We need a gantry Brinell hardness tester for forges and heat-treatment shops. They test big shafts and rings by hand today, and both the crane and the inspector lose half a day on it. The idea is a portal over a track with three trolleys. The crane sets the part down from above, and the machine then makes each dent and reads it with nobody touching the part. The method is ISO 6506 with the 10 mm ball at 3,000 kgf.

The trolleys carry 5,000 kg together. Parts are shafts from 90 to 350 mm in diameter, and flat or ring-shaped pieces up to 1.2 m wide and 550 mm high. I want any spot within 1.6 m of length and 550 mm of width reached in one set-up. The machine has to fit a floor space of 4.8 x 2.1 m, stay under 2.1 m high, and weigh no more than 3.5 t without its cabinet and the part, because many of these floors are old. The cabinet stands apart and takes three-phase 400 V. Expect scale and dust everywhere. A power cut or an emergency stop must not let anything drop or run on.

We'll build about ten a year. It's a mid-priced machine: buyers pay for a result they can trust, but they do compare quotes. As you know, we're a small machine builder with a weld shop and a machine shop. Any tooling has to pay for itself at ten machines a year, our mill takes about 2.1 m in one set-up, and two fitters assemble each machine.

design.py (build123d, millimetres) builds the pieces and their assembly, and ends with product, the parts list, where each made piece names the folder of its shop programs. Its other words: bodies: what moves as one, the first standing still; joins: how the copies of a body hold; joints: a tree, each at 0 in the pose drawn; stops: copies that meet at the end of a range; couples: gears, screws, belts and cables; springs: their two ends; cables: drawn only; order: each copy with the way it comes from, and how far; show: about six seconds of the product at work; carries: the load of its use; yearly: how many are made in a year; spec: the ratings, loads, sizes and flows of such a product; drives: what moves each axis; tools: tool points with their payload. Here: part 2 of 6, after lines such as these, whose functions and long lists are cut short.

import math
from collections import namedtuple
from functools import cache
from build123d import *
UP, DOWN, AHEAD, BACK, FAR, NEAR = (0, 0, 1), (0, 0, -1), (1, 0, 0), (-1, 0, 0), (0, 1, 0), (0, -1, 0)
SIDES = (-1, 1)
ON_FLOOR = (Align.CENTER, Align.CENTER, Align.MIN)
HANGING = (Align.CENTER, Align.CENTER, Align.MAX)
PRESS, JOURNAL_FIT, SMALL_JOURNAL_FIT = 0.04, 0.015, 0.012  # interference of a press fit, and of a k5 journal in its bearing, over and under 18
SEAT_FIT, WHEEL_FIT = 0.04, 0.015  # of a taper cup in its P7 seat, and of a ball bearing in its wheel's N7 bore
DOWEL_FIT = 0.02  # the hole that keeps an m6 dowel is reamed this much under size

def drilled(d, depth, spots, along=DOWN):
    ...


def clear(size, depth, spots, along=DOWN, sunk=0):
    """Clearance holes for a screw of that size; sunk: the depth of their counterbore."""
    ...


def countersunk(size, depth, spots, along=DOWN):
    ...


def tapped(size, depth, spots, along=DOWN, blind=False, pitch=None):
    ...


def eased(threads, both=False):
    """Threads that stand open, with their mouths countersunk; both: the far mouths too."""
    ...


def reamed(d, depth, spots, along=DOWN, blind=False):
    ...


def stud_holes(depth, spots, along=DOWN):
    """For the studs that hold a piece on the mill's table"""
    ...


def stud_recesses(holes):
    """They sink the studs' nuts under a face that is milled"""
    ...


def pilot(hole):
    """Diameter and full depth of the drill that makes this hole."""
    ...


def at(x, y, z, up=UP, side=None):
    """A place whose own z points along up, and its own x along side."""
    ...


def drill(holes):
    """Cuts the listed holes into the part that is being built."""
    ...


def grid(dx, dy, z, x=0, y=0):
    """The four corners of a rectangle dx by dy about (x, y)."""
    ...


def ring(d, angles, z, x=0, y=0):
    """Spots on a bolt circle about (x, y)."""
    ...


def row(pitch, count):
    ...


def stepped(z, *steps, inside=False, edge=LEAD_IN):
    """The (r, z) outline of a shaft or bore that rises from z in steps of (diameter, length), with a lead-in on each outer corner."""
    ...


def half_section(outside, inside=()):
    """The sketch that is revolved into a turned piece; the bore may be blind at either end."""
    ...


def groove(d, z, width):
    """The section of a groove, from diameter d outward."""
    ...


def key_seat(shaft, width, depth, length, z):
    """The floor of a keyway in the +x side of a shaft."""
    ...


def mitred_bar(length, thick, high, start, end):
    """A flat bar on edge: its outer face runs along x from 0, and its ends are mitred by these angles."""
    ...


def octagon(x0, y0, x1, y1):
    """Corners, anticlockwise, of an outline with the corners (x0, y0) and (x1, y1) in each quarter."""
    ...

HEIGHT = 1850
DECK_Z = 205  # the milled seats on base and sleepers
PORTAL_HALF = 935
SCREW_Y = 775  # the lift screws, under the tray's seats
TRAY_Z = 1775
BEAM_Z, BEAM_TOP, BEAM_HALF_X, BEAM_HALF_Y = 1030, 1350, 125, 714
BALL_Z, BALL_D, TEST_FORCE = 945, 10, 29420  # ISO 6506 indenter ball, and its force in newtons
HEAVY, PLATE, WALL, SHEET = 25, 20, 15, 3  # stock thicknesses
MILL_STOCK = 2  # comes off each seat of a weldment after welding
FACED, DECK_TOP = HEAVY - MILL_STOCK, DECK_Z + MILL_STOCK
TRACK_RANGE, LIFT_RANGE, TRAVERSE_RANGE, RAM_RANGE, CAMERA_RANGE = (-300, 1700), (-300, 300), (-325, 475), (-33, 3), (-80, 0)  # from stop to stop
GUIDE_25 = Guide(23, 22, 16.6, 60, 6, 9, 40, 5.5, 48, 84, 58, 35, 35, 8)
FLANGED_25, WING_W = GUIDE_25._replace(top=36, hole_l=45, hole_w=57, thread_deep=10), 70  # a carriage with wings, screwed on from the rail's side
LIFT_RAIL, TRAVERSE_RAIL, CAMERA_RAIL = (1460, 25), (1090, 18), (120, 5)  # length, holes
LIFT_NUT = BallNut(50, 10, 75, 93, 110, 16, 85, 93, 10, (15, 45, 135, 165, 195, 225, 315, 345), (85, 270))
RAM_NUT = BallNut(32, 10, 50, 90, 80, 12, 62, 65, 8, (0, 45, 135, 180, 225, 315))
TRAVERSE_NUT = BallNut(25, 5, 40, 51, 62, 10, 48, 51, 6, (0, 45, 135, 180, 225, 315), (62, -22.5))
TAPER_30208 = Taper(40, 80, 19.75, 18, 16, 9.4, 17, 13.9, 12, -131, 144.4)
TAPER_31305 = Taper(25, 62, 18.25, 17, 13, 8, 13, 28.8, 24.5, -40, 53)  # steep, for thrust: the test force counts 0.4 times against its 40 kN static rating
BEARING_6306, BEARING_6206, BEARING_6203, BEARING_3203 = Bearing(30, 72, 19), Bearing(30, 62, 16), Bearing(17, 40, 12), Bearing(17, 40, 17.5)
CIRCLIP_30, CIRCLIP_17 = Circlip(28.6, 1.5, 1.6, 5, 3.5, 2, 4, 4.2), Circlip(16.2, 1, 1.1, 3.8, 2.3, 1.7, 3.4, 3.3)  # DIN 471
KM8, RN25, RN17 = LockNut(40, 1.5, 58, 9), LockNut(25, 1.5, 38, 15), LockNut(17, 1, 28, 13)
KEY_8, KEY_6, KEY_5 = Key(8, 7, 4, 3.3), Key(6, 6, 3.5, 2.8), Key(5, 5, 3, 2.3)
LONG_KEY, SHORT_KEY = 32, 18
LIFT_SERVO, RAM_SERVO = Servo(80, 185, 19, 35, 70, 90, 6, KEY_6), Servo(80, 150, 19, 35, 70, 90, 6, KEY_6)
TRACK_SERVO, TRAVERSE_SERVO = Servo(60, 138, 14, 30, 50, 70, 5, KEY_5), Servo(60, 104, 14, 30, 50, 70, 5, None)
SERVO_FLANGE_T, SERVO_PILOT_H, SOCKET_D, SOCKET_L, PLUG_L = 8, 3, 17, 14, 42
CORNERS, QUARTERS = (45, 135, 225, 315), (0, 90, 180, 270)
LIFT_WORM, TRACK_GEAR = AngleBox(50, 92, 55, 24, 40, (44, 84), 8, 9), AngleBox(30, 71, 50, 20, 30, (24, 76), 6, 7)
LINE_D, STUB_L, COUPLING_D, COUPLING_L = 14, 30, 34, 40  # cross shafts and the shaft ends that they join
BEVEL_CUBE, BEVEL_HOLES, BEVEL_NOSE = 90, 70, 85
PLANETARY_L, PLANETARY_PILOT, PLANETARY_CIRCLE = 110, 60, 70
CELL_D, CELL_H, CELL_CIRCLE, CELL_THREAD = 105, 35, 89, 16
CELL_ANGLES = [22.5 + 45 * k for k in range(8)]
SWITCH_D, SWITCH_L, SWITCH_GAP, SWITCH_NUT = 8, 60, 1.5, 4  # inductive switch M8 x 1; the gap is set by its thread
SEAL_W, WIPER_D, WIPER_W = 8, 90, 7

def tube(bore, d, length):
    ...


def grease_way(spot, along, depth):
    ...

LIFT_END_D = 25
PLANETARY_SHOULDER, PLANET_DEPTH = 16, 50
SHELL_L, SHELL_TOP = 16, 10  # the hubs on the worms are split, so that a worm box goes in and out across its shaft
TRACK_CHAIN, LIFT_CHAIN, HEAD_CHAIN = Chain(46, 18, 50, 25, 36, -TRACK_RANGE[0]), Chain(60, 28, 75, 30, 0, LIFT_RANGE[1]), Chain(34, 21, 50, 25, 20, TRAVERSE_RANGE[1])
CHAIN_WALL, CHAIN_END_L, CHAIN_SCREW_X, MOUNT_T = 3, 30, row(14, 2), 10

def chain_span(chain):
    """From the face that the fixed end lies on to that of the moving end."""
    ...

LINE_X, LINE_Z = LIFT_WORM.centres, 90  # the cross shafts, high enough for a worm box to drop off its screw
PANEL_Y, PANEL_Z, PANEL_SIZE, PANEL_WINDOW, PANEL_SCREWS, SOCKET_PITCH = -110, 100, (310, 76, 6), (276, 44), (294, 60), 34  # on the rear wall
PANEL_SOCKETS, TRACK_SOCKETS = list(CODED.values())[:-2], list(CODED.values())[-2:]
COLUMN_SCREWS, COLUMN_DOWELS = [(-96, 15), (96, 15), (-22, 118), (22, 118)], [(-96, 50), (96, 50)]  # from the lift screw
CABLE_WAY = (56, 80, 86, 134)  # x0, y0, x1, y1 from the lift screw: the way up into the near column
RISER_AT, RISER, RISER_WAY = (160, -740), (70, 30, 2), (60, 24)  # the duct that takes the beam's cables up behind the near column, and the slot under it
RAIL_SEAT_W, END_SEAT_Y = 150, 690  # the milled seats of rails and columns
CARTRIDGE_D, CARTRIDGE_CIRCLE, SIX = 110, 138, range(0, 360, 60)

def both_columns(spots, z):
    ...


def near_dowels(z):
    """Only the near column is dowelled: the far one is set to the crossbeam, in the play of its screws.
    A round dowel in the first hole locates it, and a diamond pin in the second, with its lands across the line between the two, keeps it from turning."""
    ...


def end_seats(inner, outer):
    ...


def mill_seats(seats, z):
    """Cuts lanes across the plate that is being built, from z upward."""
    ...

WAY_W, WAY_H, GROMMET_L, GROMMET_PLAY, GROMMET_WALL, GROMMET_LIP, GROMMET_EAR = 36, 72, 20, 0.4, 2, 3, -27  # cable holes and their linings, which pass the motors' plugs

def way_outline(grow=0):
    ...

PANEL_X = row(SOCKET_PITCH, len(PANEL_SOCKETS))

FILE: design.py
PANEL_HOLES = clear(5, PANEL_SIZE[2], grid(*PANEL_SCREWS, PANEL_SIZE[2])) + [
    hole for x, socket in zip(PANEL_X, PANEL_SOCKETS) for hole in tapped(socket.thread, PANEL_SIZE[2], [(x, 0, PANEL_SIZE[2])], pitch=1.5)]


@cache
def make_socket_panel():
    with BuildPart() as panel:
        with BuildSketch():
            RectangleRounded(*PANEL_SIZE[:2], 5)
        extrude(amount=PANEL_SIZE[2])
        drill(PANEL_HOLES)
    return panel.part


# ---------------------------------------------------------------- lift screws and their bearings; heights are from the floor

CARTRIDGE_LOW, CARTRIDGE_TOP, CARTRIDGE_FLANGE_D, CARTRIDGE_PORT_Z = LINE_Z + LIFT_WORM.high / 2, 228, 160, 215
UPPER_CUP_Z, LOWER_CUP_Z = 188, 168
LIFT_SHOULDER, LIFT_NUT_SEAT = UPPER_CUP_Z + TAPER_30208.width, LOWER_CUP_Z - TAPER_30208.width
CARTRIDGE_OUT = stepped(CARTRIDGE_LOW, (CARTRIDGE_D, DECK_Z - CARTRIDGE_LOW), (CARTRIDGE_FLANGE_D, CARTRIDGE_TOP - DECK_Z))
CUP_SEAT = TAPER_30208.d - SEAT_FIT
CARTRIDGE_IN = stepped(CARTRIDGE_LOW, (CUP_SEAT, LOWER_CUP_Z - CARTRIDGE_LOW), (70, UPPER_CUP_Z - LOWER_CUP_Z), (CUP_SEAT, CARTRIDGE_TOP - UPPER_CUP_Z), inside=True)
STOP_RING_D, STOP_RING_BORE, STOP_RING_T, STOP_CIRCLE, STOP_TUBE_D, STOP_TUBE_WALL = 120, 56, 10, 95, 70, 4  # the nuts run against tubes inside the spiral covers
CARTRIDGE_HOLES = (clear(10, CARTRIDGE_TOP - DECK_Z, ring(CARTRIDGE_CIRCLE, SIX, CARTRIDGE_TOP)) + tapped(5, 8, ring(STOP_CIRCLE, CORNERS, CARTRIDGE_TOP), blind=True)
                   + tapped(LIFT_WORM.size, 20, grid(*LIFT_WORM.holes, CARTRIDGE_LOW), UP, blind=True))
CARTRIDGE_PORT = grease_way((0, -CARTRIDGE_FLANGE_D / 2, CARTRIDGE_PORT_Z), FAR, (CARTRIDGE_FLANGE_D - TAPER_30208.d) / 2 + 1)  # it opens under the seal, over the two bearings


@cache
def make_bearing_cartridge():
    with BuildPart() as cartridge:
        revolve(half_section(CARTRIDGE_OUT, CARTRIDGE_IN), Axis.Z)
        drill(CARTRIDGE_HOLES + CARTRIDGE_PORT)
    return cartridge.part


LIFT_END_L = 42  # in the worm box, which has 44 of room under it
LIFT_FOOT, LIFT_KEY_Z, LIFT_JOURNAL_Z, LIFT_TOP_SHOULDER = CARTRIDGE_LOW - LIFT_END_L, CARTRIDGE_LOW - LIFT_END_L / 2, CARTRIDGE_LOW + 1, TRAY_Z + 3
LIFT_CLIP_Z = LIFT_TOP_SHOULDER + BEARING_6206.width


@cache
def make_lift_screw():
    with BuildPart() as screw:
        revolve(half_section(stepped(LIFT_FOOT, (LIFT_END_D, LIFT_JOURNAL_Z - LIFT_FOOT), (KM8.thread, LIFT_NUT_SEAT + 1 - LIFT_JOURNAL_Z),
                                     (TAPER_30208.bore + JOURNAL_FIT, LIFT_SHOULDER - LIFT_NUT_SEAT - 1), (LIFT_NUT.screw, LIFT_TOP_SHOULDER - LIFT_SHOULDER),
                                     (BEARING_6206.bore + JOURNAL_FIT, BEARING_6206.width + 5))), Axis.Z)
        revolve(groove(CIRCLIP_30.groove, LIFT_CLIP_Z, CIRCLIP_30.slot), Axis.Z, mode=Mode.SUBTRACT)
        extrude(key_seat(LIFT_END_D, KEY_8.width, KEY_8.seat, LONG_KEY, LIFT_KEY_Z), LIFT_END_D, mode=Mode.SUBTRACT)
    return screw.part


LIFT_NUT_Z = BEAM_TOP - MILL_STOCK
LOWER_COVER_Z, UPPER_COVER_Z = CARTRIDGE_TOP + STOP_RING_T, LIFT_NUT_Z + LIFT_NUT.flange_t
# The heads of the stop rings' screws centre the covers' wide ends. The lower cover's neck sits round the nut and presses under the lug;
# the upper one's stands between the heads of the nut's screws.
LOWER_COVER = (108, 80, BEAM_TOP - HEAVY - LOWER_COVER_Z)  # lower and upper diameter, length
UPPER_COVER = (76, 84, TRAY_Z - STOP_RING_T - UPPER_COVER_Z)
LOWER_STOP_L, UPPER_STOP_L = UPPER_COVER_Z - LIFT_NUT.length - LOWER_COVER_Z + LIFT_RANGE[0], UPPER_COVER[2] - LIFT_RANGE[1]
STOP_RING_HOLES = clear(5, STOP_RING_T, ring(STOP_CIRCLE, QUARTERS, STOP_RING_T))
WORM_STUB_END, BEVEL_STUB_END = SCREW_Y - LIFT_WORM.half - STUB_L, BEVEL_CUBE / 2 + STUB_L
INNER_COUPLING_Y, OUTER_COUPLING_Y = BEVEL_STUB_END + 1, WORM_STUB_END - COUPLING_L / 2 + SHELL_TOP - 1
CROSS_SHAFT_L = OUTER_COUPLING_Y - INNER_COUPLING_Y - 2


@cache
def make_stop_ring():
    with BuildPart() as flange:
        Cylinder(STOP_RING_D / 2, STOP_RING_T, align=ON_FLOOR)
        Hole(STOP_RING_BORE / 2)
        drill(STOP_RING_HOLES)
    return flange.part


def make_lower_stop_tube():
    return tube(STOP_TUBE_D - 2 * STOP_TUBE_WALL, STOP_TUBE_D, LOWER_STOP_L)


def make_upper_stop_tube():
    return tube(STOP_TUBE_D - 2 * STOP_TUBE_WALL, STOP_TUBE_D, UPPER_STOP_L)


@cache
def spiral_cover(low, high, length):  # a wound spring strip, drawn as a smooth cone
    with BuildPart() as cover:
        Cone(low / 2, high / 2, length, align=ON_FLOOR)
        Cone(low / 2 - 2, high / 2 - 2, length, align=ON_FLOOR, mode=Mode.SUBTRACT)
    return cover.part


@cache
def make_cross_shaft():
    with BuildPart() as shaft:
        Cylinder(LINE_D / 2, CROSS_SHAFT_L)
    return shaft.part


# ---------------------------------------------------------------- columns, about their lift screw, with the back toward +y

COLUMN_HALF_X, COLUMN_FRONT, COLUMN_BACK, COLUMN_CUT = 125, -35, 153, 52
COLUMN_T, COLUMN_BEND = 10, 12
FLANGE_PROUD = 2  # the milled flanges stand proud of the shell's ends
COLUMN_Z, COLUMN_H = DECK_Z + FLANGE_PROUD, TRAY_Z - DECK_Z - 2 * FLANGE_PROUD
SEAT_Y, GUIDE_X = BEAM_HALF_Y + FLANGED_25.top, 85  # the lift guides' seats
BAR_W, BAR_H, BAR_SHOULDER, BAR_L = 50, 40, 3, 1490
BAR_X, BAR_Z = COLUMN_HALF_X - COLUMN_T - BAR_W / 2, COLUMN_Z + COLUMN_H / 2
STOP_BUTTON_Y, STOP_BUTTON_Z, STOP_BUTTON_D = 34, 1150, 22  # on the near column's back
STOP_PLATE, STOP_PLATE_SCREWS, STOP_WAY_D = (60, 76), (44, 60), 50  # the button takes a panel of 5 at most
LIFT_CARRIAGE_Z = (1075, 1250)


def column_section(inset):
    half, back = COLUMN_HALF_X - inset, COLUMN_BACK - inset
    cut = COLUMN_CUT - inset * (2 - math.sqrt(2))
    with BuildSketch() as section:
        Polygon((half, COLUMN_FRONT), (half, back - cut), (half - cut, back), (cut - half, back), (-half, back - cut), (-half, COLUMN_FRONT), align=None)
        fillet(section.vertices().filter_by(lambda v: v.Y > 0), COLUMN_BEND + COLUMN_T - inset)
    return section.sketch


@cache
def make_far_column_shell():
    with BuildPart() as shell:
        extrude(column_section(0), COLUMN_H)
        extrude(column_section(COLUMN_T), COLUMN_H, mode=Mode.SUBTRACT)
    return shell.part


STOP_BUTTON_WAY = drilled(STOP_WAY_D, COLUMN_T, [(-COLUMN_HALF_X, STOP_BUTTON_Y, STOP_BUTTON_Z - COLUMN_Z)], AHEAD)
STOP_PLATE_TAPS = tapped(4, COLUMN_T, [(-COLUMN_HALF_X, y, z) for y, z, _ in grid(*STOP_PLATE_SCREWS, 0, STOP_BUTTON_Y, STOP_BUTTON_Z - COLUMN_Z)], AHEAD)


@cache
def make_near_column_shell():
    with BuildPart() as shell:
        add(make_far_column_shell())
        drill(STOP_BUTTON_WAY + STOP_PLATE_TAPS)
    return shell.part


COLUMN_FLANGE_HOLES = tapped(12, FACED, [(x, y, FACED) for x, y in COLUMN_SCREWS]) + reamed(12 - DOWEL_FIT, FACED, [(x, y, FACED) for x, y in COLUMN_DOWELS])
COLUMN_FLANGE_STUDS = stud_holes(FACED, [(s * x, y, FACED) for s in SIDES for x, y in ((98, -8), (70, 64))])
FLANGE_FRONT = SEAT_Y + 2 - SCREW_Y  # the carriages, and the cutter for their rails' seats, pass in front of it


@cache
def make_column_flange():
    x0, y0 = CABLE_WAY[:2]
    with BuildPart() as flange:
        with BuildSketch():
            add(column_section(COLUMN_T))
            with Locations((0, FLANGE_FRONT)):
                Rectangle(2 * COLUMN_HALF_X, COLUMN_BACK, align=(Align.CENTER, Align.MAX), mode=Mode.SUBTRACT)
            with Locations((0, COLUMN_FRONT)):
                SlotCenterToCenter(-2 * COLUMN_FRONT, CARTRIDGE_FLANGE_D + 4, rotation=90, mode=Mode.SUBTRACT)  # round the cartridge, and the beam's lug
            with Locations(*[(s * (x0 + 50), y0 + 50) for s in SIDES]):
                RectangleRounded(100, 100, 6, mode=Mode.SUBTRACT)
        extrude(amount=FACED)
        drill(COLUMN_FLANGE_HOLES + COLUMN_FLANGE_STUDS)
        drill(stud_recesses(COLUMN_FLANGE_STUDS))
    return flange.part


def seat_bar(length, width, rail_y, holes):
    """A guide's seat, up along z; the rail lies at rail_y against a shoulder on its +y side."""
    with BuildPart() as bar:
        Box(length, width, BAR_H + BAR_SHOULDER, align=ON_FLOOR)
        with Locations((0, rail_y + GUIDE_25.width / 2, BAR_H)):
            Box(length, width, BAR_SHOULDER, align=(Align.CENTER, Align.MAX, Align.MIN), mode=Mode.SUBTRACT)
        drill(holes)
    return bar.part


def seat_holes(count, rail_y, middle=0):
    return tapped(GUIDE_25.screw, 14, [(middle + x, rail_y, BAR_H) for x in row(GUIDE_25.pitch, count)], blind=True)


def beyond(ends, reach, y):
    """Spots on a seat bar's shoulder, this far outside the carriages' middles at the two ends of their travel."""
    return [(end + s * reach, y, BAR_H + BAR_SHOULDER) for s, end in zip(SIDES, ends)]


def switch_holes(spots):
    return tapped(SWITCH_D, BAR_H + BAR_SHOULDER, spots, pitch=1)


BAR_RAIL_Y = GUIDE_X - BAR_X
SWITCH_REACH = GUIDE_25.steel_l / 2 - 4  # a switch sees the carriage's steel 4 before the stop
LIFT_SWITCHES = beyond([z + way - BAR_Z for z, way in zip(LIFT_CARRIAGE_Z, LIFT_RANGE)], SWITCH_REACH, 15.5)
GUIDE_BAR_HOLES = seat_holes(LIFT_RAIL[1], BAR_RAIL_Y)
SWITCH_BAR_HOLES = GUIDE_BAR_HOLES + switch_holes(LIFT_SWITCHES)
# Two props hold the beam up while the lift drive is out. They stand on the deck, screwed to the near column's front bar and the far one's rear bar;
# the rest of the time they lie in the tray, held by the same screws.
PROP_W, PROP_H, PROP_L, PROP_SCREWS, PROP_X = 15, 45, BEAM_Z - DECK_Z, (95, 275), 100  # the screws, from the foot; the props' places in the tray
PROP_SCREW_X = [x - PROP_L / 2 for x in PROP_SCREWS]
PROP_HOLES = clear(6, PROP_H, [(x, 0, PROP_H) for x in PROP_SCREW_X])
PROP_TAPS = tapped(6, 18, [(BAR_Z - DECK_Z - x, 15.5, BAR_H + BAR_SHOULDER) for x in PROP_SCREWS], blind=True)


@cache
def make_beam_prop():
    return flat_bar(PROP_L, PROP_W, PROP_H, PROP_HOLES)


@cache
def make_guide_bar():
    return seat_bar(BAR_L, BAR_W, BAR_RAIL_Y, GUIDE_BAR_HOLES + PROP_TAPS)


@cache
def make_switch_bar():
    return seat_bar(BAR_L, BAR_W, BAR_RAIL_Y, SWITCH_BAR_HOLES)


LIFT_CHAIN_Z = 1260  # both ends of the lift's chain, which stands behind the near column
LIFT_CHAIN_Y = [RISER_AT[1] - LIFT_CHAIN.high / 2 + k * chain_span(LIFT_CHAIN) for k in (0, 1)]
RISER_L = LIFT_CHAIN_Z - CHAIN_END_L - DECK_TOP
TAB_HOLES = tapped(4, MOUNT_T, [(x, 0, MOUNT_T) for x in CHAIN_SCREW_X])


@cache
def make_cable_riser():
    width, depth, wall = RISER
    with BuildPart() as duct:
        with BuildSketch():
            RectangleRounded(width, depth, 2 * wall)
            RectangleRounded(width - 2 * wall, depth - 2 * wall, wall, mode=Mode.SUBTRACT)
        extrude(amount=RISER_L)
    return duct.part


def flat_bar(length, width, high, holes=()):
    with BuildPart() as bar:
        Box(length, width, high, align=ON_FLOOR)
        if holes:
            drill(holes)
    return bar.part


@cache
def make_chain_tab():
    return flat_bar(CHAIN_END_L, RISER[0], MOUNT_T, TAB_HOLES)


STOP_PLATE_HOLES = countersunk(4, SHEET, grid(*STOP_PLATE_SCREWS, SHEET))


@cache
def make_stop_plate():
    with BuildPart() as plate:
        with BuildSketch():
            RectangleRounded(*STOP_PLATE, 8)
            Circle(STOP_BUTTON_D / 2 + 0.2, mode=Mode.SUBTRACT)  # IEC 60947-5-1, D22
        extrude(amount=SHEET)
        drill(STOP_PLATE_HOLES)
    return plate.part


STOP_BARREL, STOP_PITCH, STOP_BLOCK = 13, 1.5, (30, 38, 44)


@cache
def make_stop_button():
    with BuildPart() as button:
        revolve(half_section(stepped(-STOP_BARREL, (STOP_BUTTON_D, STOP_BARREL), (29.5, 11), (18, 9), (40, 19))), Axis.Z)
    return button.part


STOP_BLOCK_THREAD = tapped(STOP_BUTTON_D, STOP_BARREL - SHEET + 1, [(0, 0, 0)], pitch=STOP_PITCH)


@cache
def make_stop_contacts():
    with BuildPart() as block:
        Box(*STOP_BLOCK, align=HANGING)
        drill(STOP_BLOCK_THREAD)
    return block.part


# ---------------------------------------------------------------- top tray

TRAY_HALF_X, TRAY_CUT, RIM_H = 160, 57, HEIGHT - TRAY_Z
TRAY_PLAN = octagon(TRAY_HALF_X, PORTAL_HALF - TRAY_CUT, TRAY_HALF_X - TRAY_CUT, PORTAL_HALF)
RIM_SIDE, RIM_CORNER, RIM_END = ((math.dist(TRAY_PLAN[k], TRAY_PLAN[k + 1]), WALL, RIM_H, 22.5, 22.5) for k in range(3))
SEAT_D, SEAT_FLANGE_D, SEAT_FLANGE_T, SEAT_CIRCLE, SEAT_FLOAT = 80, 110, 7, 95, 1  # each seat finds its screw's axis before it is tightened
TRAY_SEATS = end_seats(END_SEAT_Y, PORTAL_HALF + 1)
TRAY_EYES = tapped(16, HEAVY, grid(200, 1280, FACED))  # for the eye bolts that lift the portal
HEAD_HOLES = clear(12, FACED, both_columns(COLUMN_SCREWS, FACED), sunk=13)
TRAY_HOLES = (eased(TRAY_EYES, both=True) + reamed(12, 16, near_dowels(0), UP, blind=True)
              + tapped(5, 8, [spot for s in SIDES for spot in ring(STOP_CIRCLE, QUARTERS, 0, y=s * SCREW_Y)], UP, blind=True)
              + tapped(6, 13, [spot for s in SIDES for spot in ring(SEAT_CIRCLE, CORNERS, FACED, y=s * SCREW_Y)], blind=True)
              + tapped(6, 18, [(s * PROP_X, y, FACED) for s in SIDES for y in PROP_SCREW_X], blind=True))


@cache
def make_tray_floor():
    inset = WALL * math.tan(math.radians(22.5))
    with BuildPart() as floor:
        with BuildSketch(Plane.XY.offset(-MILL_STOCK)):
            Polygon(*octagon(TRAY_HALF_X - WALL, PORTAL_HALF - TRAY_CUT - inset, TRAY_HALF_X - TRAY_CUT - inset, PORTAL_HALF - WALL), align=None)
            with Locations(*[(0, s * SCREW_Y) for s in SIDES]):
                Circle((SEAT_D + SEAT_FLOAT) / 2, mode=Mode.SUBTRACT)
        extrude(amount=HEAVY)
        mill_seats(TRAY_SEATS, -MILL_STOCK)
        drill(TRAY_HOLES + HEAD_HOLES)
    return floor.part


@cache
def make_rim_side():
    return mitred_bar(*RIM_SIDE)


@cache
def make_rim_corner():
    return mitred_bar(*RIM_CORNER)


@cache
def make_rim_end():
    return mitred_bar(*RIM_END)


SEAT_OUT = stepped(0, (SEAT_D, FACED), (SEAT_FLANGE_D, SEAT_FLANGE_T))
SEAT_IN = stepped(0, (BEARING_6206.d, FACED), (54, SEAT_FLANGE_T), inside=True)
SEAT_HOLES = drilled(6 + SEAT_FLOAT, SEAT_FLANGE_T, ring(SEAT_CIRCLE, CORNERS, FACED + SEAT_FLANGE_T))


@cache
def make_top_seat():
    with BuildPart() as seat:
        revolve(half_section(SEAT_OUT, SEAT_IN), Axis.Z)
        drill(SEAT_HOLES)
    return seat.part


# ---------------------------------------------------------------- crossbeam: a welded box, open above

BEAM_IN_X = BEAM_HALF_X - WALL
SIDE_Z, SIDE_H = BEAM_Z + SHEET, BEAM_TOP - HEAVY - BEAM_Z - SHEET
WINDOW, LUG_HALF = (170, 1250), 60
END_IN_Y = BEAM_HALF_Y - FACED  # the end plates lie over the sides' ends, so that nothing stands in the way of their cutter
END_PAD_X, END_PAD_W, END_PAD_TOP = 90, 80, 1286  # the carriages' pads, and the centre of their round ends
SIDE_WAY = (LIFT_CHAIN_Y[1] - LIFT_CHAIN.high / 2, 1195)  # y and z of the cable hole in the rear side
BEAM_RIB_Y, BEAM_RIB_T = row(210, 6), 12
LEDGE_Z, LEDGE_W, LEDGE_L, TRAVERSE_GUIDE_X, HEAD_CARRIAGE_Y = 1110, 55, 1260, 80, 90  # the cutter runs out between ledge and end plate
LEDGE_X, LEDGE_TOP = BEAM_IN_X - LEDGE_W / 2, LEDGE_Z + BAR_H
GUSSET_X, GUSSET_T, GUSSET_H, GUSSET_REACH = 36, 10, 95, 39  # between the screw's cover and the carriages
RIB_W, RIB_KNEE, RIB_NOTCH, RIB_NOTCH_Z = 13, 40, (6, 16), 1203  # the limit switches' leads lie in the notch
GUARD_SLOT, GUARD_SLOT_Y, GUARD_SCREW_Y = (112, 1210), 35, row(330, 5)
BEAM_SIDE_HOLES = tapped(4, 9, [(y, 0, WALL / 2) for y in GUARD_SCREW_Y], FAR, blind=True)


@cache
def make_beam_side():
    with BuildPart() as side:
        Box(2 * END_IN_Y, SIDE_H, WALL, align=(Align.CENTER, Align.MIN, Align.MIN))
        drill(BEAM_SIDE_HOLES)
    return side.part


REAR_SIDE_TAP = tapped(4, WALL, [(SIDE_WAY[0] + GROMMET_EAR, SIDE_WAY[1] - SIDE_Z, WALL)])


@cache
def make_beam_rear_side():
    with BuildPart() as side:
        add(make_beam_side())
        with BuildSketch():
            with Locations((SIDE_WAY[0], SIDE_WAY[1] - SIDE_Z)):
                add(way_outline())
        extrude(amount=WALL, mode=Mode.SUBTRACT)
        drill(REAR_SIDE_TAP)
    return side.part


NUT_SEATS = end_seats(SCREW_Y - LUG_HALF + 1, SCREW_Y + LUG_HALF + 1)
BEAM_EYES = tapped(12, HEAVY, grid(120, 1320, HEAVY))  # for the eye bolts that lower the beam between the columns
BEAM_TOP_HOLES = eased(BEAM_EYES, both=True) + tapped(LIFT_NUT.size, 16.5, [spot for s in SIDES for spot in ring(LIFT_NUT.circle, LIFT_NUT.angles, FACED, y=s * SCREW_Y)], blind=True)


@cache
def make_beam_top():
    with BuildPart() as top:
        with BuildSketch() as plan:
            Rectangle(2 * BEAM_HALF_X, 2 * BEAM_HALF_Y)
            SlotCenterToCenter(2 * SCREW_Y, 2 * LUG_HALF, rotation=90)
            RectangleRounded(*WINDOW, 10, mode=Mode.SUBTRACT)
            with Locations(*[(0, s * SCREW_Y) for s in SIDES]):
                Circle(LIFT_NUT.d / 2 + 0.5, mode=Mode.SUBTRACT)
        extrude(amount=HEAVY)
        mill_seats(NUT_SEATS, FACED)
        drill(BEAM_TOP_HOLES)
    return top.part


BEAM_END_HOLES = tapped(FLANGED_25.screw, 17, [spot for s in SIDES for z in LIFT_CARRIAGE_Z for spot in grid(FLANGED_25.hole_w, FLANGED_25.hole_l, FACED, s * GUIDE_X, z - SIDE_Z)], blind=True)
BEAM_END_STUDS = stud_holes(HEAVY, grid(40, 160, HEAVY, y=SIDE_H / 2))


@cache
def make_beam_end():
    with BuildPart() as end:
        Box(2 * BEAM_HALF_X, SIDE_H, HEAVY, align=(Align.CENTER, Align.MIN, Align.MIN))
        with BuildSketch(Plane.XY.offset(FACED)):
            with Locations(*[(s * END_PAD_X, 0) for s in SIDES]):
                SlotCenterToCenter(2 * (END_PAD_TOP - SIDE_Z), END_PAD_W, rotation=90)
        extrude(amount=MILL_STOCK, mode=Mode.SUBTRACT)
        drill(BEAM_END_HOLES + BEAM_END_STUDS)
    return end.part


@cache
def make_beam_rib():
    high = BEAM_TOP - HEAVY - LEDGE_TOP
    with BuildPart() as rib:
        with BuildSketch():
            Polygon((0, 0), (RIB_W, 0), (RIB_W, high - RIB_KNEE), (BEAM_IN_X - WINDOW[0] / 2, high), (0, high), align=None)
            with Locations((0, RIB_NOTCH_Z - LEDGE_TOP)):
                RectangleRounded(2 * RIB_NOTCH[0], RIB_NOTCH[1], 3, mode=Mode.SUBTRACT)
        extrude(amount=BEAM_RIB_T)
    return rib.part


@cache
def make_lug_gusset():
    with BuildPart() as gusset:
        with BuildSketch():
            Polygon((0, 0), (0, -GUSSET_H), (15, -GUSSET_H), (GUSSET_REACH, -15), (GUSSET_REACH, 0), align=None)
        extrude(amount=GUSSET_T)
    return gusset.part


TRAVERSE_X, TRAVERSE_Z, TRAVERSE_FROM, TRAVERSE_TO = -66, 1190, -460, 545  # the screw, and its two shoulders
BED_SCREWS, END_BLOCK_SCREWS = [(x, y) for x in (2, -18) for y in (-35, -66)], [(4, 25), (-12, 25)]  # from the shoulders
LEDGE_RAIL_Y, TRAVERSE_MIDDLE = TRAVERSE_GUIDE_X - LEDGE_X, sum(TRAVERSE_RANGE) / 2
TRAVERSE_ENDS = [s * HEAD_CARRIAGE_Y + way for s, way in zip(SIDES, TRAVERSE_RANGE)]
TRAVERSE_SWITCHES = beyond(TRAVERSE_ENDS, SWITCH_REACH, 18.5)
HEAD_CHAIN_X, HEAD_CHAIN_Y = 73, 80  # the head's chain lies on the rear ledge; its moving end
LEDGE_CHAIN_Y = HEAD_CHAIN_Y - HEAD_CHAIN.lead * HEAD_CHAIN.pitch
FRONT_LEDGE_HOLES = (seat_holes(TRAVERSE_RAIL[1], LEDGE_RAIL_Y, -TRAVERSE_MIDDLE) + clear(6, BAR_H, [(-TRAVERSE_FROM - y, -TRAVERSE_X - x - LEDGE_X, BAR_H) for x, y in BED_SCREWS])
                     + tapped(6, 12, [(-TRAVERSE_TO - y, -TRAVERSE_X - x - LEDGE_X, 0) for x, y in END_BLOCK_SCREWS], UP, blind=True))
REAR_LEDGE_HOLES = seat_holes(TRAVERSE_RAIL[1], LEDGE_RAIL_Y, TRAVERSE_MIDDLE) + switch_holes(TRAVERSE_SWITCHES)
REAR_LEDGE_BACK = tapped(4, 11, [(LEDGE_CHAIN_Y + y, HEAD_CHAIN_X - LEDGE_X, 0) for y in CHAIN_SCREW_X], UP, blind=True)


@cache
def make_front_ledge():
    return seat_bar(LEDGE_L, LEDGE_W, LEDGE_RAIL_Y, FRONT_LEDGE_HOLES)


@cache
def make_rear_ledge():
    return seat_bar(LEDGE_L, LEDGE_W, LEDGE_RAIL_Y, REAR_LEDGE_HOLES + REAR_LEDGE_BACK)


GUARD_SPOTS = [(s * (BEAM_HALF_X - WALL / 2), y, 0) for s in SIDES for y in GUARD_SCREW_Y]
GUARD_HOLES = countersunk(4, SHEET, GUARD_SPOTS, UP)


@cache
def make_beam_guard():
    with BuildPart() as guard:
        with BuildSketch():
            Rectangle(2 * BEAM_HALF_X, 2 * BEAM_HALF_Y)
            with Locations((0, GUARD_SLOT_Y)):
                RectangleRounded(*GUARD_SLOT, 20, mode=Mode.SUBTRACT)
        extrude(amount=SHEET)
        drill(GUARD_HOLES)
    return guard.part


# ---------------------------------------------------------------- traverse drive, about the screw's axis

BLOCK_HALF, BLOCK_DROP = 30, TRAVERSE_Z - LEDGE_TOP
BED_L, BED_CHEEK, BED_FLOOR, RETAINER_HOLES = 91, 22, 12, 44
BED_SLOT = 16  # the motor's shaft lifts out through it
END_BLOCK_HALF, END_BLOCK_T, END_FOOT_L, END_FOOT_T = 25, 16, 18, 10
BED_MOTOR_FACE = at(0, -BED_L, 0, NEAR, BACK)
BED_BORES = (BEARING_3203.d, 32, TRAVERSE_SERVO.pilot + 0.2)
BED_RETAINER_HOLES = tapped(4, 10, [(x, 0, z) for x, z, _ in grid(RETAINER_HOLES, RETAINER_HOLES, 0)], NEAR, blind=True)
BED_MOTOR_HOLES = tapped(TRAVERSE_SERVO.size, BED_FLOOR, [(x, -BED_L, z) for x, z, _ in ring(TRAVERSE_SERVO.circle, CORNERS, 0)], FAR)
BED_FOOT_HOLES = tapped(6, BED_FLOOR, [(x, y, -BLOCK_DROP) for x, y in BED_SCREWS], UP)


@cache
def make_traverse_bed():
    seat, shoulder, motor = BED_BORES
    with BuildPart() as bed:
        with Locations((0, 0, -BLOCK_DROP)):
            Box(2 * BLOCK_HALF, BED_L, BLOCK_DROP + BLOCK_HALF, align=(Align.CENTER, Align.MAX, Align.MIN))
        with Locations((0, -BED_CHEEK, BED_FLOOR - BLOCK_DROP)):
            Box(2 * BLOCK_HALF, BED_L - BED_CHEEK - BED_FLOOR, 2 * BLOCK_DROP, align=(Align.CENTER, Align.MAX, Align.MIN), mode=Mode.SUBTRACT)
        with Locations((0, -BED_L, 0)):
            Box(BED_SLOT, BED_FLOOR, BLOCK_HALF, align=(Align.CENTER, Align.MIN, Align.MIN), mode=Mode.SUBTRACT)
        drill(drilled(seat, BEARING_3203.width, [(0, 0, 0)], NEAR) + drilled(motor, BED_FLOOR, [(0, -BED_L, 0)], FAR))
        drill(drilled(shoulder, BED_CHEEK, [(0, 0, 0)], NEAR))
        drill(BED_RETAINER_HOLES + BED_MOTOR_HOLES + BED_FOOT_HOLES)
    return bed.part


@cache
def make_bearing_retainer():
    with BuildPart() as retainer:
        with BuildSketch():
            RectangleRounded(56, 56, 4)
            Circle(BED_BORES[1] / 2, mode=Mode.SUBTRACT)
        extrude(amount=SHEET)
        drill(clear(4, SHEET, grid(RETAINER_HOLES, RETAINER_HOLES, SHEET)))
    return retainer.part


END_BLOCK_HOLES = clear(6, END_FOOT_T, [(x, y, END_FOOT_T - BLOCK_DROP) for x, y in END_BLOCK_SCREWS])


@cache
def make_traverse_end_block():
    with BuildPart() as block:
        with Locations((0, 0, -BLOCK_DROP)):
            Box(2 * END_BLOCK_HALF, END_BLOCK_T, BLOCK_DROP + END_BLOCK_HALF, align=(Align.CENTER, Align.MIN, Align.MIN))
            Box(2 * END_BLOCK_HALF, END_BLOCK_T + END_FOOT_L, END_FOOT_T, align=(Align.CENTER, Align.MIN, Align.MIN))
        drill(drilled(BEARING_6203.d, END_BLOCK_T, [(0, 0, 0)], FAR) + END_BLOCK_HOLES)
    return block.part


TRAVERSE_L, TRAVERSE_JOURNAL, TRAVERSE_END = TRAVERSE_TO - TRAVERSE_FROM, 32, 24


@cache
def make_traverse_screw():
    with BuildPart() as screw:
        revolve(half_section(stepped(-TRAVERSE_JOURNAL - TRAVERSE_END, (LINE_D, TRAVERSE_END), (RN17.thread, TRAVERSE_JOURNAL - BEARING_3203.width + 1),
                                     (BEARING_3203.bore + SMALL_JOURNAL_FIT, BEARING_3203.width - 1), (TRAVERSE_NUT.screw, TRAVERSE_L),
                                     (BEARING_6203.bore + SMALL_JOURNAL_FIT, END_BLOCK_T), edge=0.5)), Axis.Z)
        revolve(groove(CIRCLIP_17.groove, TRAVERSE_L + BEARING_6203.width, CIRCLIP_17.slot), Axis.Z, mode=Mode.SUBTRACT)
    return screw.part


# ---------------------------------------------------------------- test head, about the ram's axis; heights are from the floor

HEAD_TOP = LEDGE_Z - GUIDE_25.top
HEAD_T = HEAVY - 1
HEAD_Z, HEAD_HALF_X, HEAD_FROM, HEAD_TO = HEAD_TOP - HEAD_T, 105, -245, 185
HOUSING_X, HOUSING_Y, HOUSING_TOP, HOUSING_SCREWS, HOUSING_DOWEL_Y = 100, 125, 1250, (76, 100), 53
RAM_D, RAM_Z, RAM_TOP, BUSH_D, BUSH_L, RAM_CLEAR_D = 80, 1027, 1212, 88, 34, 84
STOP_COLLAR_D, STOP_COLLAR_T, LAND_D, LAND_H = 89, 8, 82, 5  # going down, the collar lands on a rib in the housing; going up, the ram's flange meets the head plate
LAND_TOP = RAM_TOP + RAM_RANGE[0]
UPPER_BUSH_TOP = LAND_TOP - LAND_H
RAM_KEY_D, RAM_KEY_Z, RAM_KEY_SCREW_X, NIPPLE_X = 28, 1122, 19, 41  # key and grease way open between the bushes
MODULE, PINION_TEETH, GEAR_TEETH, GEAR_W, BACKLASH = 2, 35, 70, 22, 0.1
PINION_Y = MODULE * (PINION_TEETH + GEAR_TEETH) / 2
CAMERA_Y, POST_Y, POST_W, POST_T, POST_H, POST_SCREW_X = -150, -195, 50, 12, 140, 16
CELL_CABLE_WAY = (45, -214)
SCREW_SUNK = {6: 6, 10: 11}
HEAD_CARRIAGE_SPOTS = [spot for s in SIDES for t in SIDES for spot in grid(GUIDE_25.hole_w, GUIDE_25.hole_l, HEAD_Z, s * TRAVERSE_GUIDE_X, t * HEAD_CARRIAGE_Y)]
POST_SPOTS = [(s * POST_SCREW_X, POST_Y - POST_T / 2) for s in SIDES]

HEAD_PLATE_HOLES = (clear(6, HEAD_T, HEAD_CARRIAGE_SPOTS, UP, SCREW_SUNK[6]) + clear(10, HEAD_T, grid(*HOUSING_SCREWS, HEAD_Z), UP, SCREW_SUNK[10])
                    + clear(5, HEAD_T, [(x, y, HEAD_Z) for x, y in POST_SPOTS], UP, SCREW_SUNK[6]))
HEAD_CLAMPS = drilled(6.6, HEAVY, [(s * (HEAD_HALF_X - 15), y, HEAD_Z) for s in SIDES for y in (HEAD_FROM + 12, HEAD_TO - 12)], UP)
HEAD_PAD = (HEAD_FROM + 24, HEAD_TO - 24)  # the milled part of the top


@cache
def make_head_plate():
    with BuildPart() as plate:
        with BuildSketch(Plane.XY.offset(HEAD_Z)):
            with Locations((0, HEAD_FROM)):
                RectangleRounded(2 * HEAD_HALF_X, HEAD_TO - HEAD_FROM, 10, align=(Align.CENTER, Align.MIN))
            Circle(RAM_CLEAR_D / 2, mode=Mode.SUBTRACT)
            with Locations((0, PINION_Y)):
                RectangleRounded(RAM_SERVO.flange + 4, RAM_SERVO.flange + 4, 4, mode=Mode.SUBTRACT)
            with Locations((0, CAMERA_Y)):
                Circle(28, mode=Mode.SUBTRACT)
            with Locations(CELL_CABLE_WAY):
                Circle(13, mode=Mode.SUBTRACT)
        extrude(amount=HEAVY)
        with Locations((0, HEAD_PAD[0], HEAD_TOP)):
            Box(2 * HEAD_HALF_X, HEAD_PAD[1] - HEAD_PAD[0], 1, align=(Align.CENTER, Align.MIN, Align.MIN), mode=Mode.SUBTRACT)
        drill(drilled(WIPER_D, WIPER_W, [(0, 0, HEAD_Z)], UP) + HEAD_PLATE_HOLES + HEAD_CLAMPS)
    return plate.part


# At each end of the traverse the head plate meets a urethane sleeve on a post, which is welded to the beam's end plate
SLEEVE_D, SLEEVE_L, SLEEVE_SUNK, SLEEVE_Z = 40, 15, 9, HEAD_Z + HEAD_T / 2
SLEEVE_HOLE = clear(6, SLEEVE_L, [(0, 0, SLEEVE_L)], sunk=SLEEVE_SUNK)
STOP_POST_L = [END_IN_Y - abs(end + way) - SLEEVE_L for end, way in zip((HEAD_FROM, HEAD_TO), TRAVERSE_RANGE)]
STOP_POST_TAPS = [tapped(6, min(STOP_POST_L), [(0, 0, length)], blind=length > min(STOP_POST_L)) for length in STOP_POST_L]


@cache
def make_near_stop_post():
    return flat_bar(SLEEVE_D, SLEEVE_D, STOP_POST_L[0], STOP_POST_TAPS[0])


@cache
def make_far_stop_post():
    return flat_bar(SLEEVE_D, SLEEVE_D, STOP_POST_L[1], STOP_POST_TAPS[1])


@cache
def make_stop_sleeve():
    with BuildPart() as sleeve:
        Cylinder(SLEEVE_D / 2, SLEEVE_L, align=ON_FLOOR)
        drill(SLEEVE_HOLE)
    return sleeve.part


BRACKET_T, BRACKET_SCREWS, BRACKET_X, BRACKET_H = 45, (40, 36), (-90, 32), 66
HOUSING_IN = stepped(HEAD_TOP, (BUSH_D, UPPER_BUSH_TOP - HEAD_TOP), (LAND_D, LAND_H), (STOP_COLLAR_D + 1, HOUSING_TOP - LAND_TOP), inside=True)
HOUSING_DOWELS = [(0, s * HOUSING_DOWEL_Y, HOUSING_TOP) for s in SIDES]
BRACKET_SPOTS = [(x, z) for x, z, _ in grid(*BRACKET_SCREWS, 0, y=TRAVERSE_Z)]
HOUSING_PORT = grease_way((NIPPLE_X, -HOUSING_Y / 2, RAM_KEY_Z), FAR, 54)
HOUSING_HOLES = (tapped(10, 20, grid(*HOUSING_SCREWS, HEAD_TOP), UP, blind=True) + tapped(10, 20, grid(*HOUSING_SCREWS, HOUSING_TOP), blind=True)
                 + reamed(6 - DOWEL_FIT, 11, HOUSING_DOWELS, blind=True) + tapped(8, 15, [(x, -HOUSING_Y / 2, z) for x, z in BRACKET_SPOTS], FAR, blind=True)
                 + reamed(RAM_KEY_D, 22, [(0, -HOUSING_Y / 2, RAM_KEY_Z)], FAR) + tapped(4, 8, [(s * RAM_KEY_SCREW_X, -HOUSING_Y / 2, RAM_KEY_Z) for s in SIDES], FAR, blind=True)
                 + HOUSING_PORT)


@cache
def make_ram_housing():
    with BuildPart() as housing:
        with Locations((0, 0, HEAD_TOP)):
            Box(HOUSING_X, HOUSING_Y, HOUSING_TOP - HEAD_TOP, align=ON_FLOOR)
        revolve(half_section(HOUSING_IN), Axis.Z, mode=Mode.SUBTRACT)
        drill(HOUSING_HOLES)
    return housing.part


BUSH_OUT, BUSH_IN = stepped(0, (BUSH_D + 2 * PRESS, BUSH_L)), stepped(0, (RAM_D + 2 * PRESS, BUSH_L), inside=True)  # the bore closes to size when it is pressed in


@cache
def make_ram_bush():
    with BuildPart() as bush:
        revolve(half_section(BUSH_OUT, BUSH_IN), Axis.Z)
    return bush.part


RAM_FLANGE_T, RAM_BORE_Z, RAM_PLAY, RAM_SLOT_DEPTH = HEAD_Z - RAM_Z - RAM_RANGE[1], 1090, 0.1, 8  # the chrome takes 0.03 of the play
RAM_OUT = stepped(RAM_Z, (CELL_D, RAM_FLANGE_T), (RAM_D - RAM_PLAY, RAM_TOP - RAM_Z - RAM_FLANGE_T))
RAM_IN = [(RAM_NUT.d / 2 + 0.1, RAM_BORE_Z), *stepped(RAM_BORE_Z, (RAM_NUT.d + 0.2, RAM_TOP - RAM_BORE_Z), inside=True)[2:]]
RAM_HOLES = tapped(6, RAM_FLANGE_T, ring(CELL_CIRCLE, CELL_ANGLES, RAM_Z), UP) + tapped(RAM_NUT.size, 18, ring(RAM_NUT.circle, RAM_NUT.angles, RAM_TOP), blind=True)
TONGUE_W, TONGUE_SPAN, SLOT_SPARE = 12, 10, 2  # the key's tongue, between the centres of its round ends; it never meets the slot's ends
RAM_SLOT_Z, RAM_SLOT_SPAN = RAM_KEY_Z - sum(RAM_RANGE) / 2, RAM_RANGE[1] - RAM_RANGE[0] + TONGUE_SPAN + 2 * SLOT_SPARE
RAM_SLOT_W = TONGUE_W + 0.06


@cache
def make_ram():
    with BuildPart() as ram:
        revolve(half_section(RAM_OUT, RAM_IN), Axis.Z)
        with BuildSketch(Plane.XZ.offset(RAM_D / 2 - RAM_SLOT_DEPTH)):
            with Locations((0, RAM_SLOT_Z)):
                SlotCenterToCenter(RAM_SLOT_SPAN, RAM_SLOT_W, rotation=90)
        extrude(amount=2 * RAM_SLOT_DEPTH, mode=Mode.SUBTRACT)
        drill(RAM_HOLES)
    return ram.part


STOP_COLLAR_OUT, STOP_COLLAR_IN = stepped(0, (STOP_COLLAR_D, STOP_COLLAR_T), edge=0.5), stepped(0, (RAM_NUT.d + 0.2, STOP_COLLAR_T), inside=True, edge=0.5)
STOP_COLLAR_HOLES = clear(RAM_NUT.size, STOP_COLLAR_T, ring(RAM_NUT.circle, RAM_NUT.angles, STOP_COLLAR_T))


@cache
def make_stop_collar():
    with BuildPart() as collar:
        revolve(half_section(STOP_COLLAR_OUT, STOP_COLLAR_IN), Axis.Z)
        drill(STOP_COLLAR_HOLES)
    return collar.part


KEY_FLANGE_D, KEY_FLANGE_T, KEY_BODY_L = 50, 6, (HOUSING_Y - RAM_D) / 2 - 0.5
KEY_BODY_D = RAM_KEY_D - 0.02
RAM_KEY_OUT = stepped(-KEY_FLANGE_T, (KEY_FLANGE_D, KEY_FLANGE_T), (KEY_BODY_D, KEY_BODY_L), edge=0.5)
RAM_KEY_HOLES = clear(4, KEY_FLANGE_T, [(0, s * RAM_KEY_SCREW_X, -KEY_FLANGE_T) for s in SIDES], UP)


@cache
def make_ram_key():
    """It only keeps the ram from turning."""
    with BuildPart() as key:
        revolve(half_section(RAM_KEY_OUT), Axis.Z)
        with BuildSketch(Plane.XY.offset(KEY_BODY_L)):
            SlotCenterToCenter(TONGUE_SPAN, TONGUE_W)
        extrude(amount=RAM_SLOT_DEPTH)
        drill(RAM_KEY_HOLES)
    return key.part


CELL_Z = RAM_Z - CELL_H
HUB_Z = CELL_Z - 2
CELL_HUB_THREAD = tapped(CELL_THREAD, CELL_H, [(0, 0, HUB_Z)], UP)


@cache
def make_load_cell():
    with BuildPart() as cell:
        revolve(half_section(stepped(HUB_Z, (32, CELL_Z - HUB_Z), (CELL_D, CELL_H))), Axis.Z)
        with Locations((0, 0, RAM_Z)):
            Cylinder(37, RAM_Z - HUB_Z - CELL_H, align=HANGING, mode=Mode.SUBTRACT)  # the spokes and the hub stand free of the ram
        drill(CELL_HUB_THREAD + clear(6, CELL_H, ring(CELL_CIRCLE, CELL_ANGLES, RAM_Z)))
    return cell.part


CHUCK_Z, CHUCK_D, CHUCK_STUD, SHANK_D, SHANK_L = 967, 30, 22, 12, 16  # indenter shank 12 H7/f7
CHUCK_OUT = stepped(CHUCK_Z, (CHUCK_D, HUB_Z - CHUCK_Z), (CELL_THREAD, CHUCK_STUD), edge=1.2)
CHUCK_RELIEF, CHUCK_FLATS = (13, HUB_Z, 4), (27, 10)
CHUCK_BORE = reamed(SHANK_D, SHANK_L + 1, [(0, 0, CHUCK_Z)], UP, blind=True)
CHUCK_SCREW_Z = CHUCK_Z + 7
CHUCK_HOLES = tapped(5, (CHUCK_D - SHANK_D) / 2 + 1, [(CHUCK_D / 2, 0, CHUCK_SCREW_Z)], BACK)


@cache
def make_indenter_chuck():
    with BuildPart() as chuck:
        revolve(half_section(CHUCK_OUT), Axis.Z)
        revolve(groove(*CHUCK_RELIEF), Axis.Z, mode=Mode.SUBTRACT)
        with Locations(*[(0, s * (CHUCK_FLATS[0] + CHUCK_D) / 2, CHUCK_Z) for s in SIDES]):
            Box(CHUCK_D, CHUCK_D, CHUCK_FLATS[1], align=ON_FLOOR, mode=Mode.SUBTRACT)
        drill(CHUCK_BORE)
        drill(CHUCK_HOLES)
    return chuck.part


NOSE_Z, NOSE_D, NOSE_PITCH, COLLAR_Z, COLLAR_D = BALL_Z + 2.5, 14, 1, 960, 22
HOLDER_SHANK = SHANK_D - 0.02
HOLDER_OUT = stepped(NOSE_Z, (NOSE_D, COLLAR_Z - NOSE_Z), (COLLAR_D, CHUCK_Z - COLLAR_Z), (HOLDER_SHANK, SHANK_L), edge=0.7)
HOLDER_RELIEF = (12.4, COLLAR_Z - 3, 3)


@cache
def make_indenter_holder():
    with BuildPart() as holder:
        revolve(half_section(HOLDER_OUT), Axis.Z)
        with Locations((0, 0, BALL_Z)):
            Sphere(BALL_D / 2, mode=Mode.SUBTRACT)  # the ball bears on the whole of its seat
        revolve(groove(*HOLDER_RELIEF), Axis.Z, mode=Mode.SUBTRACT)
    return holder.part


CAP_Z, CAP_MOUTH, CAP_LIP_Z, CAP_THREAD_L, CAP_FLATS = BALL_Z - 3, 9.3, BALL_Z - 1.9, 14, (19, 11)
CAP_OUT = [(7, CAP_Z), (COLLAR_D / 2, CAP_Z + 4), (COLLAR_D / 2, COLLAR_Z - 0.5), (COLLAR_D / 2 - 0.5, COLLAR_Z)]
CAP_IN = [(CAP_MOUTH / 2, CAP_Z), (CAP_MOUTH / 2, CAP_LIP_Z), ((NOSE_D - NOSE_PITCH) / 2, CAP_LIP_Z), ((NOSE_D - NOSE_PITCH) / 2, COLLAR_Z - CAP_THREAD_L),
          (NOSE_D / 2, COLLAR_Z - CAP_THREAD_L), (NOSE_D / 2, COLLAR_Z)]


@cache
def make_ball_cap():
    with BuildPart() as cap:
        revolve(half_section(CAP_OUT, CAP_IN), Axis.Z)
        with Locations(*[(0, s * (CAP_FLATS[0] + COLLAR_D) / 2, CAP_Z) for s in SIDES]):
            Box(COLLAR_D, COLLAR_D, CAP_FLATS[1], align=ON_FLOOR, mode=Mode.SUBTRACT)
    return cap.part


@cache
def make_indenter_ball():
    with BuildPart() as ball:
        Sphere(BALL_D / 2)
    return ball.part


GEAR_PLATE_TOP, GEAR_PLATE_HALF, GEAR_PLATE_Y, GEAR_PLATE_STEP, GEAR_PLATE_THIN = 1295, 74, (-78, 160), 63, 14
PLANETARY_Z = GEAR_PLATE_TOP - GEAR_PLATE_THIN
RAM_SHOULDER = HOUSING_TOP + 2
RAM_CUP_Z = (RAM_SHOULDER + TAPER_31305.width, GEAR_PLATE_TOP - TAPER_31305.width)
GEAR_PLATE_BORES = (TAPER_31305.d - SEAT_FIT, 52, PLANETARY_PILOT + 0.04, 30)
COVER_EARS = [(s * 62, -66) for s in SIDES] + [(s * 50, 135) for s in SIDES]
GEAR_PLATE_TOP_HOLES = (clear(10, GEAR_PLATE_TOP - HOUSING_TOP, grid(*HOUSING_SCREWS, GEAR_PLATE_TOP), sunk=SCREW_SUNK[10])
                        + clear(6, GEAR_PLATE_THIN, ring(PLANETARY_CIRCLE, CORNERS, GEAR_PLATE_TOP, y=PINION_Y), sunk=SCREW_SUNK[6])
                        + tapped(4, 9, [(x, y, GEAR_PLATE_TOP) for x, y in COVER_EARS], blind=True))
GEAR_PLATE_SHELF_X = 52  # the chain's end hangs under the shelf, and its cables run on beneath it
SHOE_L, SHOE_SPOTS = 60, [(y, -9) for y in row(44, 2)]
SHELF_HOLES = clear(4, GEAR_PLATE_THIN, [(HEAD_CHAIN_X + x, HEAD_CHAIN_Y + y, GEAR_PLATE_TOP) for y, x in SHOE_SPOTS])
GEAR_PLATE_PORT = grease_way((0, GEAR_PLATE_Y[0], sum(RAM_CUP_Z) / 2), FAR, 1 - GEAR_PLATE_Y[0] - GEAR_PLATE_BORES[1] / 2)  # it opens between the two bearings
# The far dowel locates the plate. The near one lies in a slot along the line between the two, and only keeps it from turning.
DOWEL_SLOT_W, DOWEL_SLOT_SPAN, DOWEL_DEPTH = 6.02, 2, 11
GEAR_PLATE_LOW_HOLES = reamed(6, DOWEL_DEPTH, HOUSING_DOWELS[1:], UP, blind=True)
DOWEL_SLOT_START = [hole._replace(kind="drill", at=HOUSING_DOWELS[0], d=pilot(hole)[0]) for hole in GEAR_PLATE_LOW_HOLES]
SHOE_HOLES = TAB_HOLES + tapped(4, MOUNT_T, [(x, y, MOUNT_T) for x, y in SHOE_SPOTS])


@cache
def make_chain_shoe():
    return flat_bar(SHOE_L, CHAIN_END_L, MOUNT_T, SHOE_HOLES)


@cache
def make_gear_plate():
    seat, rib, spigot, shaft = GEAR_PLATE_BORES
    with BuildPart() as plate:
        with Locations((-GEAR_PLATE_HALF, GEAR_PLATE_Y[0], GEAR_PLATE_TOP)):
            Box(2 * GEAR_PLATE_HALF, GEAR_PLATE_Y[1] - GEAR_PLATE_Y[0], GEAR_PLATE_THIN, align=(Align.MIN, Align.MIN, Align.MAX))
            Box(GEAR_PLATE_HALF + GEAR_PLATE_SHELF_X, GEAR_PLATE_STEP - GEAR_PLATE_Y[0], GEAR_PLATE_TOP - HOUSING_TOP, align=(Align.MIN, Align.MIN, Align.MAX))
        drill(drilled(seat, RAM_CUP_Z[0] - HOUSING_TOP, [(0, 0, HOUSING_TOP)], UP) + drilled(seat, TAPER_31305.width, [(0, 0, GEAR_PLATE_TOP)])
              + drilled(spigot, SERVO_PILOT_H + 1, [(0, PINION_Y, PLANETARY_Z)], UP))
        drill(drilled(rib, GEAR_PLATE_TOP - HOUSING_TOP, [(0, 0, GEAR_PLATE_TOP)]) + drilled(shaft, GEAR_PLATE_THIN, [(0, PINION_Y, GEAR_PLATE_TOP)]))
        drill(GEAR_PLATE_TOP_HOLES + GEAR_PLATE_LOW_HOLES + DOWEL_SLOT_START + SHELF_HOLES + GEAR_PLATE_PORT)
        with BuildSketch(Plane(HOUSING_DOWELS[0])):
            SlotCenterToCenter(DOWEL_SLOT_SPAN, DOWEL_SLOT_W, rotation=90)
        extrude(amount=DOWEL_DEPTH, mode=Mode.SUBTRACT)
    return plate.part


GEAR_Z = PLANETARY_Z + PLANETARY_SHOULDER
GEAR_HUB, RAM_SCREW_Z, RAM_SCREW_TOP = GEAR_Z - GEAR_PLATE_TOP, 1100, 1335
RAM_SCREW_OUTLET = 1170  # inside the nut over the whole stroke
RAM_SCREW_PORT = grease_way((0, 0, RAM_SCREW_TOP), DOWN, RAM_SCREW_TOP - RAM_SCREW_OUTLET)
THRUST_COLLAR = (40, 8)  # the test force goes from it into the lower bearing
RAM_THREAD_TOP = RAM_SHOULDER - THRUST_COLLAR[1]
GEAR_OUT = stepped(-GEAR_HUB, (38, GEAR_HUB), (MODULE * (GEAR_TEETH + 2), GEAR_W), edge=0.01)
PINION_OUT = stepped(0, (MODULE * (PINION_TEETH + 2), GEAR_W), edge=0.01)


def gear_outline(teeth):
    """Involute teeth of 20 degrees, with a gap on the +x axis."""
    pitch = MODULE * teeth / 2
    base, tip, root = pitch * math.cos(math.radians(20)), pitch + MODULE, pitch - 1.25 * MODULE

    def flank(r):
        involute = lambda radius: math.tan(a := math.acos(min(base / radius, 1))) - a
        return (math.pi * MODULE / 2 + BACKLASH) / (2 * pitch) - involute(pitch) + involute(r)

    def polar(r, a):
        return r * math.cos(a), r * math.sin(a)

    low, step = root + 0.35 * MODULE, 2 * math.pi / teeth
    radii = (low, (low + tip) / 2, tip)
    heel = flank(low) - 0.22 * MODULE / root
    with BuildLine() as tooth:
        Polyline(polar(low, -flank(low)), polar(root, -heel), polar(root, heel), polar(low, flank(low)))
        ThreePointArc(*[polar(r, flank(r)) for r in radii])
        ThreePointArc(polar(tip, flank(tip)), polar(tip, step / 2), polar(tip, step - flank(tip)))
        ThreePointArc(*[polar(r, step - flank(r)) for r in radii[::-1]])
    return Face(Wire([edge.rotate(Axis.Z, 360 * k / teeth) for k in range(teeth) for edge in tooth.edges()]))


def keyed_bore(d, key, length):
    Hole(d / 2)
    Box(d / 2 + key.hub, key.width, 4 * length, align=(Align.MIN, Align.CENTER, Align.CENTER), mode=Mode.SUBTRACT)
